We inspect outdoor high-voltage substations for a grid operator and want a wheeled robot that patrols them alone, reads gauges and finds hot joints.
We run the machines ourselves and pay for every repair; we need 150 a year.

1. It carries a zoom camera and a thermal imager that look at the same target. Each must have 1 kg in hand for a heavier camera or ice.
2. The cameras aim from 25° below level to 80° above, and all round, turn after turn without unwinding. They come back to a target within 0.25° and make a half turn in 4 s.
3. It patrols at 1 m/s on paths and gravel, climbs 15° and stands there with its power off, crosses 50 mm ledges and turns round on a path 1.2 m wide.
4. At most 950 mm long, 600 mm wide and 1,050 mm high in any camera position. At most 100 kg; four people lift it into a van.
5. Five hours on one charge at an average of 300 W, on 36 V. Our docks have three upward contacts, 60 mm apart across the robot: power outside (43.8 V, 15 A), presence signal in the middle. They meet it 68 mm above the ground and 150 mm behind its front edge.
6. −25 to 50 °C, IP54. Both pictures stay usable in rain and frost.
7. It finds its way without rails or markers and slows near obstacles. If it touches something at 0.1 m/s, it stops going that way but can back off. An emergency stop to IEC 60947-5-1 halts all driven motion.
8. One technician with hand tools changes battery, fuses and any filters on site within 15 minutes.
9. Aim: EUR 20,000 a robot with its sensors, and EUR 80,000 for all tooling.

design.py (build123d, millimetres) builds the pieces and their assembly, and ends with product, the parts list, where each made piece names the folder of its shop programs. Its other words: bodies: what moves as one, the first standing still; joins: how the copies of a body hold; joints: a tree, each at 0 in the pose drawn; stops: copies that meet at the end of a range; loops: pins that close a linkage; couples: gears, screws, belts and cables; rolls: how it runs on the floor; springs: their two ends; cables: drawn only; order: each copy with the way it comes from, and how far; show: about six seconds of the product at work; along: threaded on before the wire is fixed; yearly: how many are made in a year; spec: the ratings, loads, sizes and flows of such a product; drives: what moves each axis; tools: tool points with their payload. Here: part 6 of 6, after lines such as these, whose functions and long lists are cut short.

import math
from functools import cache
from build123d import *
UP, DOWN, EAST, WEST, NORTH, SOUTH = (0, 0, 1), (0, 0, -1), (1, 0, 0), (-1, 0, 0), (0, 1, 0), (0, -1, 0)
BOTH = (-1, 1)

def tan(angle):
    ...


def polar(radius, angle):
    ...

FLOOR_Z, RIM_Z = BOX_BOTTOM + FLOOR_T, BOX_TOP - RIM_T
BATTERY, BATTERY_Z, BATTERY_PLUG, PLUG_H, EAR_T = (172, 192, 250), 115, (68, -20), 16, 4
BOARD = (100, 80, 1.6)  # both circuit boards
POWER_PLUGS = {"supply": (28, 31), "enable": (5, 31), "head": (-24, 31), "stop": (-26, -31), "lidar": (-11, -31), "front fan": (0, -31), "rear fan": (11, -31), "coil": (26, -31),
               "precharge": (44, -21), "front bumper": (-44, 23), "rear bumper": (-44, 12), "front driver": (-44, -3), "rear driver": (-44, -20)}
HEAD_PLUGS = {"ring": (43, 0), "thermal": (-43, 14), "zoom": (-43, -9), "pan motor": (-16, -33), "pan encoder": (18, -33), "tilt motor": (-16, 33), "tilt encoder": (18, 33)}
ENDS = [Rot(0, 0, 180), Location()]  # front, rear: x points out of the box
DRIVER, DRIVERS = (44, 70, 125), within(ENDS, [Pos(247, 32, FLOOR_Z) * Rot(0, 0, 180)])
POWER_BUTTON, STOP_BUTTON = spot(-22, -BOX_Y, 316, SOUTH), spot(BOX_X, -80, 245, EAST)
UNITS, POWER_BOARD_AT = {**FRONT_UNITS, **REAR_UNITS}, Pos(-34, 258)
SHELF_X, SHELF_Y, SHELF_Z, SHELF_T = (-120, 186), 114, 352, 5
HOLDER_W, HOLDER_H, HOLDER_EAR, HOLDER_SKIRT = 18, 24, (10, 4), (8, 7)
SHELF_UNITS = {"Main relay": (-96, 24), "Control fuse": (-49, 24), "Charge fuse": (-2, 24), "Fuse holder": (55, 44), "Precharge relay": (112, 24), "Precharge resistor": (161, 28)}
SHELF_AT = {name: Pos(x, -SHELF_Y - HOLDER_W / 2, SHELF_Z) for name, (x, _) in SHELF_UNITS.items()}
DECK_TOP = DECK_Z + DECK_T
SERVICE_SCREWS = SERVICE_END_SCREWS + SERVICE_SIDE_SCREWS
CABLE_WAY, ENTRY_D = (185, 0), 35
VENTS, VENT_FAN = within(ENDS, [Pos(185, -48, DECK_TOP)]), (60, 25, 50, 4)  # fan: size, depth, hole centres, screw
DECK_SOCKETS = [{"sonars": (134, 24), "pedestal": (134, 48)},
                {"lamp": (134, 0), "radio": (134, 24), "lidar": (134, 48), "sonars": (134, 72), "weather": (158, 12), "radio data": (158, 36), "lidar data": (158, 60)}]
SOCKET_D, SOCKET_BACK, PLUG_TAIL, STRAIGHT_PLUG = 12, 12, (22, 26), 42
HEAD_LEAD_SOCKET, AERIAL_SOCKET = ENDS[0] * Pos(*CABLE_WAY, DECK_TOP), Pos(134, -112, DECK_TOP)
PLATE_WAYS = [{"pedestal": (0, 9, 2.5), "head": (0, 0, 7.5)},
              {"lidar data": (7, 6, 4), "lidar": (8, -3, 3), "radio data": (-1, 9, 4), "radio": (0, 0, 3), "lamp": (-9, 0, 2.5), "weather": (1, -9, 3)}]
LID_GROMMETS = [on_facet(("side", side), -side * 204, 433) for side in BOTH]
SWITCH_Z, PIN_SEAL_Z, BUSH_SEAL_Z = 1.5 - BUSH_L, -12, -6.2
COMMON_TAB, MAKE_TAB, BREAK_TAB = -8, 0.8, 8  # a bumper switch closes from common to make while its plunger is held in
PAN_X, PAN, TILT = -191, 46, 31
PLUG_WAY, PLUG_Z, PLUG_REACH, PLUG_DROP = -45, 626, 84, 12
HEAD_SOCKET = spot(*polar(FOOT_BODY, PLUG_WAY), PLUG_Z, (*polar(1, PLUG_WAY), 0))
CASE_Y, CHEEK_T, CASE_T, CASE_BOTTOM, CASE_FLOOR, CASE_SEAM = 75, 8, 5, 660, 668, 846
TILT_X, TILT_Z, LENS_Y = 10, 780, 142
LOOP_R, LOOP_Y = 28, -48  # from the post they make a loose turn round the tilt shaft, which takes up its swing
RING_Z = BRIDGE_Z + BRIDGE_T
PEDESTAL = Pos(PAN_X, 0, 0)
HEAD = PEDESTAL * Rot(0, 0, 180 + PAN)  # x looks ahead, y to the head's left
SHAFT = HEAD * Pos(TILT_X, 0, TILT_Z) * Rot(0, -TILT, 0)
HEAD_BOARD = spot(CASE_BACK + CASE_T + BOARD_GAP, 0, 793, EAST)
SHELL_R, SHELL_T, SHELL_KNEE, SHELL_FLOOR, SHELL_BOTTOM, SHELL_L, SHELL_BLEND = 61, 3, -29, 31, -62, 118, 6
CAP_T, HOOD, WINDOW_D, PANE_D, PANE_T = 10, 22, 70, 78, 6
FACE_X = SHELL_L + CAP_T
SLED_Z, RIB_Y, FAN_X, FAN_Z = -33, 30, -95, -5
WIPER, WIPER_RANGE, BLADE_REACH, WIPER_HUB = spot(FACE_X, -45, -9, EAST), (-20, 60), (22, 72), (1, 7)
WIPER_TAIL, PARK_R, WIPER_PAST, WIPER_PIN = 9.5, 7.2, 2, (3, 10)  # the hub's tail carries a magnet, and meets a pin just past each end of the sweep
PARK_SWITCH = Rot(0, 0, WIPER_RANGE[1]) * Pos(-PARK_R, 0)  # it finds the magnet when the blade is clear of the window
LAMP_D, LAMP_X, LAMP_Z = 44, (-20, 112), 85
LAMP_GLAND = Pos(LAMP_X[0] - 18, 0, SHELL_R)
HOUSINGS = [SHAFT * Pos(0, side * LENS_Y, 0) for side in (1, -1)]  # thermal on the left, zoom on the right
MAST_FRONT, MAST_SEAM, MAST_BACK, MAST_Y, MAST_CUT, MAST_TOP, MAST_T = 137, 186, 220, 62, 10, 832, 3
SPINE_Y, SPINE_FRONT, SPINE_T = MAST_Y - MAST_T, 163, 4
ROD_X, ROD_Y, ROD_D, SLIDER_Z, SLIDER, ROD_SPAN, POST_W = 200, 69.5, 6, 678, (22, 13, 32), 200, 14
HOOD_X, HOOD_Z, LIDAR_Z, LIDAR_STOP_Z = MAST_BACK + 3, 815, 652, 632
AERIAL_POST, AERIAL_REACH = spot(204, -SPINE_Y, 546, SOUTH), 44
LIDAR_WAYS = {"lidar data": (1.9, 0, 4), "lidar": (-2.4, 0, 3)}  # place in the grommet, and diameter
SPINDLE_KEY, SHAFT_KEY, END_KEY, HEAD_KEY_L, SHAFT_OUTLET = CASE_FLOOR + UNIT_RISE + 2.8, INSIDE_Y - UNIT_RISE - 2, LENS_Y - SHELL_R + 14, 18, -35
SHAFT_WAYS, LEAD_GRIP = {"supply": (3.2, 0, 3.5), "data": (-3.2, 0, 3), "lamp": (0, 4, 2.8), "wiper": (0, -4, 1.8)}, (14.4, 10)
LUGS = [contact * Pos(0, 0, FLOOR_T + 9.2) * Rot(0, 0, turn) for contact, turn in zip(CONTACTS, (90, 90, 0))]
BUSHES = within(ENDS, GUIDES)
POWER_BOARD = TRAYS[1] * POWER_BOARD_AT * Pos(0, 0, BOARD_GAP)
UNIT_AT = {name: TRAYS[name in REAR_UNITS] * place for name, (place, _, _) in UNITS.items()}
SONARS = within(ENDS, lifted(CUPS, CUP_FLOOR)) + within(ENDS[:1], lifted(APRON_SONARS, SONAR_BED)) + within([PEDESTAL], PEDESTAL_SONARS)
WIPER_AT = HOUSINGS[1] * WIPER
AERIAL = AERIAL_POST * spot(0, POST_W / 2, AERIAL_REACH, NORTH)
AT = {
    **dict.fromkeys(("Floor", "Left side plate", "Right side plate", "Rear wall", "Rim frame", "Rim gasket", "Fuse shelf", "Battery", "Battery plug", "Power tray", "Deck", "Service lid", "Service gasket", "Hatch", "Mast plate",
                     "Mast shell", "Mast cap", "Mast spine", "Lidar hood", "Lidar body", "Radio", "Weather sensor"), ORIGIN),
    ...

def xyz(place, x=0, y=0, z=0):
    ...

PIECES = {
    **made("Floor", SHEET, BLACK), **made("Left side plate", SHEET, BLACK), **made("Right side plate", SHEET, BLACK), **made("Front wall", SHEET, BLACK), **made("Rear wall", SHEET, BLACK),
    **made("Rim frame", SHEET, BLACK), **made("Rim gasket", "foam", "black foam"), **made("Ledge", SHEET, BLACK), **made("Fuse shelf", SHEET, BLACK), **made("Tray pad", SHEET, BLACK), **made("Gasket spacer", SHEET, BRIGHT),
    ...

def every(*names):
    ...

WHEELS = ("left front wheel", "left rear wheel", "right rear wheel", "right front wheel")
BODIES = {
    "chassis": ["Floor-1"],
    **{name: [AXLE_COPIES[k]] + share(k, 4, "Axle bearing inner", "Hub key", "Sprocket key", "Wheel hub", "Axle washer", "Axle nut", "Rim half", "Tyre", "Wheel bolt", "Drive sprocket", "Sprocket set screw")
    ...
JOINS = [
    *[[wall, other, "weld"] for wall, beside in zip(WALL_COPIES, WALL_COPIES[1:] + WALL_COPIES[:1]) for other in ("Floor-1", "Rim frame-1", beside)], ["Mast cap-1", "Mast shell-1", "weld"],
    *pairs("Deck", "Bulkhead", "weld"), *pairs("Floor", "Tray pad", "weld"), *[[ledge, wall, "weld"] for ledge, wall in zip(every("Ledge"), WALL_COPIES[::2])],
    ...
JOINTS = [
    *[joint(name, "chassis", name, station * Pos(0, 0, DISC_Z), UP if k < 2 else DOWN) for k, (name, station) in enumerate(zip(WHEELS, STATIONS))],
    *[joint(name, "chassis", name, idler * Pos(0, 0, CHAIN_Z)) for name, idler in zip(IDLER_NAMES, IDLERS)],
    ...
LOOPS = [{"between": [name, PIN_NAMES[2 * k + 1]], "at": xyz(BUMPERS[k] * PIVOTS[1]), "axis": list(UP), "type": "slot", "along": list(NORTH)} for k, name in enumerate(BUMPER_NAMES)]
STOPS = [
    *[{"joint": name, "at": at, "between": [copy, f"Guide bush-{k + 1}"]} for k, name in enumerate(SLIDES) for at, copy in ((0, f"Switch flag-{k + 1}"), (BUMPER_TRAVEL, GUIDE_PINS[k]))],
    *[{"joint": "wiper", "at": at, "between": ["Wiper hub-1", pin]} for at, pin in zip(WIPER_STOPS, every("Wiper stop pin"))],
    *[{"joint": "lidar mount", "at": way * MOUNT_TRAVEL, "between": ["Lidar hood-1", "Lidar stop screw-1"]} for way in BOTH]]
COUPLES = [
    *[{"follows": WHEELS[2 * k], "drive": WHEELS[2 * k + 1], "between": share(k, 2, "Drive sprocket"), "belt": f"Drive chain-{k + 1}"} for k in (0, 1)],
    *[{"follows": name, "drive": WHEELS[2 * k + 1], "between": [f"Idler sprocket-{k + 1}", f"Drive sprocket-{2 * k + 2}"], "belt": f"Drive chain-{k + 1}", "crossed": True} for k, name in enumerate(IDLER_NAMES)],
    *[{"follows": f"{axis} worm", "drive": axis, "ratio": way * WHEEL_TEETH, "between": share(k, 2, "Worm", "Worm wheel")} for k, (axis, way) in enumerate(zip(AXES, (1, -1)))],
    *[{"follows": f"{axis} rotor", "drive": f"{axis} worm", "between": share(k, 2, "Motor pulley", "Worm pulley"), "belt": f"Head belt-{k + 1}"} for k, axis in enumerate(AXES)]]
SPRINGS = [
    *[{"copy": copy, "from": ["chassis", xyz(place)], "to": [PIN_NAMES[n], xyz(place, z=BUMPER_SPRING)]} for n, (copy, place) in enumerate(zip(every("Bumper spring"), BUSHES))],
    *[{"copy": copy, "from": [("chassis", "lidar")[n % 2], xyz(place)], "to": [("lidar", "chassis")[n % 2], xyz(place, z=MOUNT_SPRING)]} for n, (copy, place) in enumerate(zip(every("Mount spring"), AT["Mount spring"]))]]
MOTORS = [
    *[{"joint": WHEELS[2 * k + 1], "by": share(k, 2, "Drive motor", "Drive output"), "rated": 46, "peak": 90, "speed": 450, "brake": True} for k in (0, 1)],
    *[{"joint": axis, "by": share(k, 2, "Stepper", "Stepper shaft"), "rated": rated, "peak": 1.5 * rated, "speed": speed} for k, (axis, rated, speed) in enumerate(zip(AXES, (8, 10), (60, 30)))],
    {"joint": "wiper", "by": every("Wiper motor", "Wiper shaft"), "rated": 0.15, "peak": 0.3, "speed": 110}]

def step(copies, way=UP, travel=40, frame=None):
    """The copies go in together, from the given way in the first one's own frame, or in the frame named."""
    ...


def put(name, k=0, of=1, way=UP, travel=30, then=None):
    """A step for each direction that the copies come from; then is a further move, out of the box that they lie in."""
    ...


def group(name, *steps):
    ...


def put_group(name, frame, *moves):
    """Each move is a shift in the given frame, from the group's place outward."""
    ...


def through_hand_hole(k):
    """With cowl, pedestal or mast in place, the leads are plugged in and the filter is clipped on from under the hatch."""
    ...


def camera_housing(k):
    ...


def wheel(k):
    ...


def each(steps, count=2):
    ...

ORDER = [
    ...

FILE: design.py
    *put_group("cheek", HEAD, (0, -60, 0)), *put("Cheek screw"), *put("Cover gasket"), *put("Head cover"), *put("Head cover screw"), *each(camera_housing),

    *group("mast base", put("Mast plate"), put("Mast cleat"), put("Cleat screw")), *put_group("mast base", ENDS[1], (0, 0, 30)), *put("Foot plate screw", 1, 2), *put("Rear cable entry"),
    *group("lidar", put("Lidar hood"), step(every("Lidar body", "Lidar head"), EAST), put("Lidar screw"), put("Slider"), put("Top slider"), put("Slider screw")),
    *group("aerial", put("Aerial post"), put("Aerial"), put("Aerial plug", way=DOWN)),
    *group("spine", put("Mast spine"), put("Rod post"), put("Rod post screw"), put("Weather sensor", way=NORTH), put("Weather sensor screw"), put("Mast grommet"),
           put("Lidar stop screw"), put("Lidar stop nut"), put_group("lidar", ENDS[1], (60, 0, 0)), put("Mount spring", way=WEST), put("Guide rod", travel=270), put("Rod set screw"),
           put_group("aerial", AERIAL_POST, (0, 0, 30)), put("Aerial post screw")),
    *put_group("spine", ENDS[1], (0, 0, 50)),
    *group("mast shell", put("Mast shell"), put("Mast cap"), put("Radio", way=WEST), put("Radio screw"), put("Radio case screw"), put("Mast lamp"), put("Mast lamp nut")),
    *put_group("mast shell", ENDS[1], (0, 0, 400)), *put("Mast screw"), *put("Cleat side screw"),
    *each(through_hand_hole),
    {"put": every("Battery", "Battery plug"), "path": [[0, 0, 280], [0, 400, 0]]}, *put("Battery screw", travel=210, then=(0, 400, 0)),
    *step(every("Gasket spacer")[:len(SERVICE_SCREWS)]), *put("Service lid", travel=70), *put("Service lid screw"), *put("Service rim screw"),
    *put("Hatch", travel=60), *put("Hatch knob"), *each(wheel, 4)]


# ---------------------------------------------------------------- cables but for the head's plug and the aerial's lead
LEADS = ((-1, "red"), (1, "black"))


def on(body, frame, *points):
    return [(body, (frame * Pos(*point)).position) for point in points]


def fixed(*points):
    return on("chassis", Location(), *points)


def cable(d, *stretches, colour="black"):
    """A cable along a line of corners, each bent to 3.3 diameters where there is room."""
    line = [point for stretch in stretches for point in stretch]
    entry = lambda body, at, way: [body, [round(v, 2) for v in at], [round(v, 3) for v in way.normalized()]]
    through = [entry(*line[0], line[1][1] - line[0][1])]
    for k in range(1, len(line) - 1):
        body, corner = line[k]
        before, after = corner - line[k - 1][1], line[k + 1][1] - corner
        reach = min(max(3.3 * d * tan(before.get_angle(after) / 2), d), before.length * (0.95 if k == 1 else 0.48), after.length * (0.95 if k == len(line) - 2 else 0.48))
        through += [entry(body, corner - before.normalized() * reach, before), entry(body, corner + after.normalized() * reach, after)]
    return {"d": d, "finish": f"{colour} rubber", "through": through + [entry(*line[-1], line[-1][1] - line[-2][1])]}


def from_power_board(plug, out, along=0):
    u, v = POWER_PLUGS[plug]
    return on("chassis", POWER_BOARD, (u + along, v, BOARD[2]), (u + along, v, out))


def from_head_board(plug, out, along=0):
    u, v = HEAD_PLUGS[plug]
    return on("head", HEAD * HEAD_BOARD, (u, v + along, BOARD[2]), (u, v + along, out))


def at_unit(name, *points):
    return on("chassis", UNIT_AT[name], *points)


def from_computer(socket, row, height):
    """Up from one of its fourteen sockets."""
    return at_unit("Computer", *[(20 * socket, y, 15.4 + 18 * row) for y in (-48.5, UNIT_AT["Computer"].position.Z - height)])


def from_switch(socket, height):
    return at_unit("Network switch", *[(13.6 * socket, y, 11.75) for y in (-23.5, UNIT_AT["Network switch"].position.Z - height)])


def lane(side, k, aside=0, start=150):
    """From the rear to the front, between the battery and a side plate; on the left it runs under the shelf and the power button."""
    return fixed(*[(x, side * (120 + 7 * (k % 4) + aside), (357 if side > 0 else 290) - 7 * (k // 4)) for x in (start, -151)])


def at_driver(end, socket, height):
    return on("chassis", DRIVERS[end], (9 * socket, -33, 67), (9 * socket, -66, 67), (9 * socket, -66, height - FLOOR_Z))


def over_driver(end, y, height):
    return on("chassis", DRIVERS[end], (0, y, DRIVER[2]), (0, y, height - FLOOR_Z))


def at_converter(name, across, height):
    """Up from a terminal at its top end, between the computer and the front motor."""
    return at_unit(name, (34, across, 28), (34, across, 55), (height - UNIT_AT[name].position.Z, across, 55))


def at_fan(end, y):
    return on("chassis", VENTS[end], (-30, y, -22), (-40, y, -22), (-40, y, -60))


def under_deck(socket, height, x=0, y=0):
    """Up to the back of a socket in the deck."""
    return on("chassis", socket, (x, y, height - DECK_TOP), (x, y, -SOCKET_BACK))


def deck_socket(end, name):
    return ENDS[end] * Pos(*DECK_SOCKETS[end][name], DECK_TOP)


def from_plug(socket, out=20):
    reach, height = PLUG_TAIL
    return on("chassis", socket, (reach, 0, height), (reach + out, 0, height))


def riser(end, way, high):
    """From a plug on the deck up through the cable entry in the foot plate."""
    return from_plug(deck_socket(end, way), 28) + on("chassis", ENDS[end] * Pos(*CABLE_WAY, 0) * Pos(*PLATE_WAYS[end][way][:2], 0), (0, 0, 429), (0, 0, high))


def under_shelf(name, side, drop):
    """Down from a terminal of a unit on the shelf; a relay's coil is in the middle."""
    return on("chassis", SHELF_AT[name] * Pos(side * (SHELF_UNITS[name][1] / 2 - 5), 0, -HOLDER_SKIRT[1]), (0, 0, 0), (0, 0, -drop))


def to_fuse(name, pole, along):
    """From the left end of the battery's plug, across the battery's top, into a fuse holder."""
    (x, y), z, end = BATTERY_PLUG, BATTERY_Z + BATTERY[2] + 7, SHELF_UNITS[name][0] + along
    return fixed((x + pole, y - 20, z), *[(u, 22 - SHELF_Y, z) for u in (x + pole, end) if end != x + pole], (end, -SHELF_Y, z))


def at_stud(name, side, out):
    """Out from one of the two terminals of a unit on a tray."""
    length, _, top = UNITS[name][1]
    return at_unit(name, (side * length / 4, 0, top + 8), (side * length / 4, 0, top + 8 + out))


def at_battery(pole, drop):
    """Out of the back of its plug, and down behind the power tray."""
    return on("chassis", Pos(*BATTERY_PLUG, BATTERY_Z + BATTERY[2] + 7), (10, pole, 0), (34, pole, 0), (34 + drop, pole, -drop))


def at_lug(k, out):
    return on("chassis", LUGS[k], (20, 0, 2.5), (out, 0, 2.5))


def behind(sonar, out=10):
    return on("chassis", SONARS[sonar], (0, 0, -16), (0, 0, -16 - out))


def at_switch(k, pin):
    return on("chassis", BUSHES[k], (pin, 24.8, SWITCH_Z + 13), (pin, 95, SWITCH_Z + 13))


def through_tilt_shaft(k, way, along, up, short):
    """From the tie post over the shaft and back under it to its outlet, and along its bore and through the grip into a housing, to a corner short of the lens axis."""
    (x, z, _), side, r, axis = SHAFT_WAYS[way], BOTH[1 - k], LOOP_R + up, HEAD * Pos(TILT_X, along, TILT_Z)
    loop = on("head", axis, (r, LOOP_Y, r), (r, (LOOP_Y + SHAFT_OUTLET) / 2, -r)) + on("cameras", axis, (-r, SHAFT_OUTLET, -r))
    return on("head", HEAD, (-50, LOOP_Y, 792 + 2 * up)) + loop + on("cameras", SHAFT, (-21 + up, SHAFT_OUTLET + along, 21 + up), (0, SHAFT_OUTLET + along, up), (x, side * CASE_Y, z), (x, side * (LENS_Y - short), z))


def to_lidar(way):
    y = LIDAR_WAYS[way][0]
    return riser(1, way, 560) + fixed((212, y, 560), (246, y, 560), (285, y, 548)) + on("lidar", Location(), (285, y, 610), (285, y, LIDAR_Z))


# A supply and its return often share one drawn cable; the plugs inside box and head, and the ties that take the pull off them, are not drawn
# Rails
#   36 V (32 to 43.8), 40 A: battery, fuse, contactor, both servo drivers (15 A each, 40 A peak; 6 mm2). The battery's plug is the isolator; both of its live leads end at a fuse within 140 mm.
#      Behind a 15 A fuse the main relay switches both converters (7.8 A at their full ratings from a low pack; 1.5 mm2). The power button carries only the relay's coil, 40 mA.
#   24 V, 6.3 A: head converter, power board; from there, each behind a self-resetting fuse, the head's cameras, heaters and lamp (2.2 A), its motors and the wheel brakes (2.1 A),
#      lidar and both vent fans (0.6 A), and the stop circuit (0.2 A).
#   12 V, 6 A: computer converter, then computer, network switch and radio. The computer's ports feed sonars, inertial unit, weather sensor and status lamp.
#   Charging, 43.8 V, 15 A: the two outer contacts and the socket, each through a diode of its own, then a 20 A fuse to the battery's management board (2.5 mm2).
#      So neither inlet is ever fed by the battery or by the other. The middle contact tells the computer of the dock.
# Drives
#   Each gearmotor has a power cable and a cable for encoder and brake from its servo driver, which is on the computer's CAN bus. A driver can lift its brake alone, for pushing.
#   One contact of the stop button is in the feed of the coils of contactor and precharge relay. The other is in the motion rail, which feeds pan, tilt and wiper,
#      and the safe-torque-off inputs and brakes of both drivers. Either stops the wheels alone, and all five drives stay dead until they are reset.
#   The reset passes the contactor's mirror contact, so a welded contactor allows no start. Before it, the precharge relay fills the drivers' 2 mF through 15 ohm:
#      2.9 A at most, and after 0.3 s the contactor closes on less than 3 V. The computer checks the drivers' bus voltage first, and gives up after 1 s.
#   The two switches of each bumper form a closed loop to a limit input of both drivers: it stops travel toward that side, and the robot can back off.
#   The stroke of the bumpers covers 0.1 m/s; sonars and lidar hold the robot to that within half a metre of anything.
#   Head: both 24 V rails, RS-485 and an Ethernet link for each camera run in one cable from the deck to the plug, and pass the slip ring. The head board drives both steppers (1.2 A),
#      wiper (0.15 A) and lamp, reads both encoders and the wiper's park switch, and gives the cameras 12 V and the heaters 24 V; fan and heaters of each housing branch off at its camera's plug.
CABLES = [
    cable(5, to_fuse("Fuse holder", 4, 17), colour="red"),
    cable(3.5, to_fuse("Charge fuse", -5, 0), colour="red"),
    cable(5, under_shelf("Fuse holder", -1, 35), fixed((185, -135, 310)), at_stud("Contactor", -1, 35)[::-1], colour="red"),
    cable(5, at_stud("Contactor", 1, 65), at_driver(1, 1, 328)[::-1], colour="red"),
    cable(5, at_stud("Contactor", 1, 50), lane(-1, 0, start=200), fixed((-185, -120, 325)), at_driver(0, 1, 325)[::-1], colour="red"),
    cable(5, at_battery(16, 36), fixed((256, -4, 336)), at_driver(1, -1, 336)[::-1]),
    cable(5, at_battery(-16, 68), fixed((210, -50, 290)), lane(-1, 1, start=210), fixed((-185, -127, 333)), at_driver(0, -1, 333)[::-1]),
    cable(3, under_shelf("Fuse holder", -1, 12), under_shelf("Control fuse", 1, 12)[::-1], colour="red"),
    cable(3, under_shelf("Control fuse", -1, 12), under_shelf("Main relay", 1, 12)[::-1], colour="red"),
    *[cable(2, under_shelf(name, side, 29 + up), fixed((-45, -112, 316 - up)), on("chassis", POWER_BUTTON, (0, -up, -46), (0, -up, -28)), colour="red")
      for name, side, up in (("Control fuse", -1, -5), ("Main relay", 0, 5))],
    cable(2, under_shelf("Main relay", 0, 42), fixed((-151, -123, 303)), at_converter("Head converter", -16, 303)[::-1]),
    *[cable(3, under_shelf("Main relay", -1, 345 - z), fixed((-151, -123, z)), at_converter(name, -8, z)[::-1], colour="red") for name, z in (("Head converter", 309), ("Computer converter", 315))],
    cable(3, at_battery(-9, 62), fixed((218, -45, 290)), lane(-1, 2, start=218), at_converter("Head converter", -16, 290)[::-1]),
    cable(3, at_converter("Head converter", -16, 0)[:2], at_converter("Computer converter", -16, 0)[1::-1]),
    cable(3, under_shelf("Control fuse", -1, 45), under_shelf("Precharge relay", -1, 45)[::-1], colour="red"),
    cable(3, under_shelf("Precharge relay", 1, 12), under_shelf("Precharge resistor", -1, 12)[::-1], colour="red"),
    cable(3, under_shelf("Precharge resistor", 1, 25), at_stud("Contactor", 1, 20)[::-1], colour="red"),
    cable(2.5, from_power_board("precharge", 74), fixed((178, -145, 262), (112, -145, 300)), under_shelf("Precharge relay", 0, 22)[::-1]),
    cable(4, from_power_board("supply", 70), lane(-1, 3, start=174), at_converter("Head converter", 12, 290)[::-1]),
    cable(4, from_computer(-1, 1, 325), at_converter("Computer converter", 2, 325)[::-1]),
    cable(3, at_unit("Network switch", (37.5, -15, 12), (50, -15, 12), (50, -15, 95)), lane(-1, 4, start=191), at_converter("Computer converter", 10, 283)[::-1]),
    cable(4, from_switch(-2, 357), fixed((108, 120, 357), (-111, 120, 357)), from_computer(3, 0, 357)[::-1], colour="blue"),
    cable(3, at_unit("Inertial unit", (0, 18, 8), (0, 50, 8)), from_computer(-3, 0, 325)[::-1]),
    cable(3, from_power_board("enable", 50), lane(-1, 5, start=154), fixed((-151, -100, 322)), from_computer(-3, 1, 322)[::-1]),
    cable(3, from_power_board("coil", 28), at_unit("Contactor", (10, -40, 38), (10, -20, 38))),
    *[cable(d, on("chassis", DRIVERS[1 - k], (x, -22, DRIVER[2]), (x, -22, 195 + up), (25, -103, 195 + up)), on("chassis", AT["Drive motor"][k], (0, 140 + up, -142), (0, 140 + up, -104)), colour=colour)
      for k in (0, 1) for d, x, up, colour in ((7, 19, -7, "orange"), (6, 9, 7, "green"))],
    cable(4, over_driver(0, 5, 350), from_computer(-2, 1, 350)[::-1]),
    cable(4, over_driver(1, 5, 350), lane(1, 4), from_computer(3, 1, 350)[::-1]),
    cable(2.5, from_power_board("front driver", 30), lane(-1, 6, start=134), fixed((-185, -134, 345)), over_driver(0, 22, 345)[::-1]),
    cable(2.5, from_power_board("rear driver", 70), over_driver(1, 22, 245)[::-1]),
    *[cable(2.5, from_power_board("stop", 80 + 20 * k), on("chassis", STOP_BUTTON, (5 * k, 0, -70), (5 * k, 0, -47))) for k in BOTH],
    *[cable(2.5, at_switch(k, MAKE_TAB), at_switch(k + 1, COMMON_TAB)[::-1]) for k in (0, 2)],
    *[cable(2.5, from_power_board("front bumper", 36), lane(-1, 7, start=140), fixed((-185, -141, 318), (-275, -105, 318)), at_switch(k, tab)[::-1]) for k, tab in enumerate((COMMON_TAB, MAKE_TAB))],
    cable(2.5, from_power_board("rear bumper", 60), fixed((240, -74, 201)), on("chassis", BUSHES[2], (COMMON_TAB, 60, SWITCH_Z + 13), (COMMON_TAB, 24.8, SWITCH_Z + 13))),
    cable(2.5, from_power_board("rear bumper", 60), fixed((280, -20, 255)), at_switch(3, MAKE_TAB)[::-1]),
    *[cable(1.6, from_power_board("front fan", 42 + k, k), lane(-1, 8, k, 146 + k), fixed((-151 + k, 48 - k, 276)), at_fan(0, k)[::-1], colour=colour) for k, colour in LEADS],
    *[cable(1.6, from_power_board("rear fan", 41, k), at_fan(1, k)[::-1], colour=colour) for k, colour in LEADS],
    cable(3.5, at_lug(0, 36), fixed((-295, -24, 200), (-278, 40, 266), (-200, 101, 266)), at_stud("Dock diode", -1, 30)[::-1], colour="red"),
    cable(3.5, fixed((293, 68, 286), (275, 68, 286), (275, 68, 350)), lane(1, 5), at_stud("Socket diode", -1, 45)[::-1], colour="red"),
    cable(3.5, at_stud("Dock diode", 1, 18), at_stud("Socket diode", 1, 18)[::-1], colour="red"),
    cable(3.5, under_shelf("Charge fuse", 0, 45), lane(-1, 10, start=-2), fixed((-155, -90, 291)), at_stud("Socket diode", 1, 31)[::-1], colour="red"),
    cable(3.5, at_battery(8, 29), fixed((213, -5, 343)), lane(1, 2, start=213), fixed((-259, 90, 345)), at_lug(2, 36)[::-1]),
    cable(2.5, at_lug(1, 38), fixed((-295, 38, 200), (-280, 40, 325)), from_computer(2, 1, 325)[::-1]),
    cable(3.5, fixed((293, 76, 286), (268, 76, 286), (268, -20, 322)), at_battery(0, 50)[::-1]),
    *[cable(2.5, behind(first + a), behind(first + b)[::-1]) for first in (0, 5) for a, b in ((3, 0), (0, 1), (1, 2), (2, 4))],
    *[cable(2.5, behind(a), behind(b)[::-1]) for a, b in ((14, 12), (12, 13), (13, 15))],
    *[cable(2.5, from_computer(0, 1, height), under_deck(deck_socket(0, name), 358)) for name, height in (("sonars", 345), ("pedestal", 335))],
    cable(2.5, from_computer(2, 0, 350), lane(1, 6)[::-1], under_deck(deck_socket(1, "sonars"), 350)),
    *[cable(2.5, from_plug(deck_socket(end, "sonars"), 60), behind(1 + 5 * end, 15)[::-1]) for end in (0, 1)],
    cable(2.5, riser(0, "pedestal", 539), behind(12, 22)[::-1]),
    *[cable(2.5, behind(10 + k, 14), on("chassis", ENDS[0], (375, side * 100, 183), (345, side * 2, 205), (345, side * 2, 232), (298, side * 2, 232), (280, side * 10, 332)),
            from_computer(-side, 0, 332)[::-1]) for k, side in enumerate(BOTH)],
    cable(3.6, from_power_board("head", 40), lane(-1, 9, start=144), fixed((-155, -90, 346)), under_deck(HEAD_LEAD_SOCKET, 346, 0, 2.5)),
    *[cable(3, from_switch(k - 1, 343), lane(1, 8 + k, start=108), under_deck(HEAD_LEAD_SOCKET, 343, 2 * BOTH[k], -2), colour="blue") for k in (0, 1)],
    cable(7.5, on("chassis", HEAD_LEAD_SOCKET, (0, 0, STRAIGHT_PLUG), (0, 0, 105)), on("chassis", PEDESTAL * Pos(*polar(PLUG_REACH, PLUG_WAY), 0), (0, 0, 560), (0, 0, PLUG_Z - PLUG_DROP))),
    cable(5, on("chassis", PEDESTAL * HEAD_SOCKET, (0, 0, -9)), on("chassis", PEDESTAL, (0, 0, PLUG_Z), (0, 0, RING_Z - 9.6))),
    cable(4, on("head", HEAD, (-8, 7, 748), (-18, 10, 752), (-18, 10, 784), (-52, 10, 784)), from_head_board("ring", 24)[::-1]),
    cable(3, from_head_board("pan motor", 16), on("head", HEAD, (-81, 30, 758), (-47, 30, 758), (-47, 12, 758))),
    cable(2, from_head_board("pan encoder", 14), on("head", HEAD, (-80, 44, 740), (-45, 44, 724), (-45, 37, 722))),
    cable(3, from_head_board("tilt motor", 22), on("head", HEAD, (-70, -52, 826), (17, -52, 826), (17, -38, 826))),
    cable(2, from_head_board("tilt encoder", 20), on("head", HEAD, (-70, 8, 804), (-20, 8, 801), (54, 8, 801), (54, 13, 827), (47, 13, 827))),
    *[cable(3.5, from_head_board(plug, 24), through_tilt_shaft(k, "supply", 2 * BOTH[1 - k], 0, 14), on("cameras", HOUSINGS[k], (14, BOTH[k] * 14, 0))) for k, plug in enumerate(("thermal", "zoom"))],
    *[cable(3, on("head", HEAD, (-8, -4, 755), (-16, -6, 792), (-78, -14, 792), (-78, LOOP_Y, 792)), through_tilt_shaft(k, "data", 1.5 * BOTH[1 - k], 1.8 * BOTH[k], 4), on("cameras", HOUSINGS[k], (14, BOTH[k] * 4, 0)), colour="blue")
      for k in (0, 1)],
    cable(2.8, from_head_board("zoom", 24, 6), through_tilt_shaft(1, "lamp", 0, 3, 20), on("cameras", HOUSINGS[1], (0, 0, 38)), on("cameras", HOUSINGS[1] * LAMP_GLAND, (0, 0, -23), (0, 0, LAMP_Z - SHELL_R)),
          on("cameras", HOUSINGS[1], (LAMP_X[0], 0, LAMP_Z))),
    cable(1.8, from_head_board("zoom", 24, -6), through_tilt_shaft(1, "wiper", 0, -3, 8), on("cameras", HOUSINGS[1], (0, -45, -9), (FACE_X - 62, -45, -9))),
    *[cable(0.7, on("cameras", WIPER_AT * PARK_SWITCH * Pos(0, 0.8 * k, 0), (-1.2, 0, -CAP_T), (-3, 0, -68), (PARK_R - 1, 0, -68), (PARK_R - 1, 0, -62)), colour=colour) for k, colour in (*LEADS, (0, "blue"))],
    *[cable(1.4, on("cameras", housing, *[(x, y, z) for x, z in points]), colour=colour) for housing in HOUSINGS for y, colour in LEADS
      for points in ([(14, 12), (-70, 15), (FAN_X + 10, 14.5)], [(14, -12), (-65, -12), (-65, SLED_Z + 5)])],
    *[cable(1.4, on("cameras", housing, *[(x, y, 8 + k) for x, y in ((14, 12), (2, 12), (2, 30), (SHELL_L - 1, 30))]), colour=colour) for housing in HOUSINGS for k, colour in LEADS],
    *[cable(4, from_switch(socket, 355), under_deck(deck_socket(1, name), 355)) for socket, name in ((1, "lidar data"), (2, "radio data"))],
    cable(3, from_power_board("lidar", 34), fixed((138, 8, 310), (134, 8, 346)), under_deck(deck_socket(1, "lidar"), 346)),
    cable(3, at_converter("Computer converter", 18, 336), lane(1, 11)[::-1], under_deck(deck_socket(1, "radio"), 343)),
    cable(2.5, from_computer(1, 1, 343), lane(1, 10)[::-1], under_deck(deck_socket(1, "lamp"), 352)),
    cable(3, from_computer(0, 0, 350), lane(1, 7, start=170)[::-1], under_deck(deck_socket(1, "weather"), 350)),
    cable(3, from_computer(-2, 0, 362), fixed((-100, 127, 362), (96, 127, 357), (96, -60, 357)), under_deck(AERIAL_SOCKET, 361)),
    *[cable(d, to_lidar(way)) for way, (_, _, d) in LIDAR_WAYS.items()],
    cable(4, riser(1, "radio data", 660), fixed((MAST_FRONT, 3, 660))),
    cable(3, riser(1, "radio", 660), fixed((MAST_FRONT, -3, 660))),
    cable(2.5, riser(1, "lamp", 768), fixed((MAST_FRONT + 18, 0, 768))),
    cable(3, riser(1, "weather", 500), fixed((202, 30, 527), (202, SPINE_Y, 527))),
    cable(3, on("chassis", AERIAL, (0, 0, -POST_W - 18), (0, 0, -55)), on("chassis", LID_GROMMETS[0], (0, 14, 36), (0, 0, 16), (0, 0, -28)), from_plug(AERIAL_SOCKET)[::-1])]

product = {
    "name": "Substation inspection robot",
    "yearly": 150,
    "pieces": PIECES,
    "bodies": BODIES,
    "joins": JOINS,
    "joints": JOINTS,
    "loops": LOOPS,
    "stops": STOPS,
    "couples": COUPLES,
    "springs": SPRINGS,
    "drives": MOTORS,
    "rolls": {"along": list(WEST), "wheels": [[name, f"Tyre-{k + 1}"] for k, name in enumerate(WHEELS)]},
    # The payload is what a heavier camera and a coat of ice may add to each housing
    "tools": [{"on": "Zoom camera-1", "at": xyz(HOUSINGS[1], 60), "payload_kg": 1}, {"on": "Thermal camera-1", "at": xyz(HOUSINGS[0], 60), "payload_kg": 1}],
    "cables": CABLES,
    "order": ORDER,
    "show": [{"move": {"roll": 500, "pan": -PAN, "tilt": -TILT}, "seconds": 2}, {"move": {"pan": -140, "tilt": 45}, "seconds": 1.8},
             {"move": {"wiper": WIPER_RANGE[1]}, "seconds": 0.6}, {"move": {"wiper": WIPER_RANGE[0]}, "seconds": 0.8}, {"move": {"pan": 45, "tilt": -50, "wiper": 0}, "seconds": 2}, {"move": {"roll": 0, "pan": 0, "tilt": 0}, "seconds": 1.5}],
    "spec": {"grams": 92000, "size": [845, 520, 930], "volts": 36, "watts": 300, "ip": 54, "run_hours": 5, "use": "vehicle, outdoor", "celsius": [-25, 50], "hot": dict.fromkeys(every("Heater", "Window heater"), 40)}}
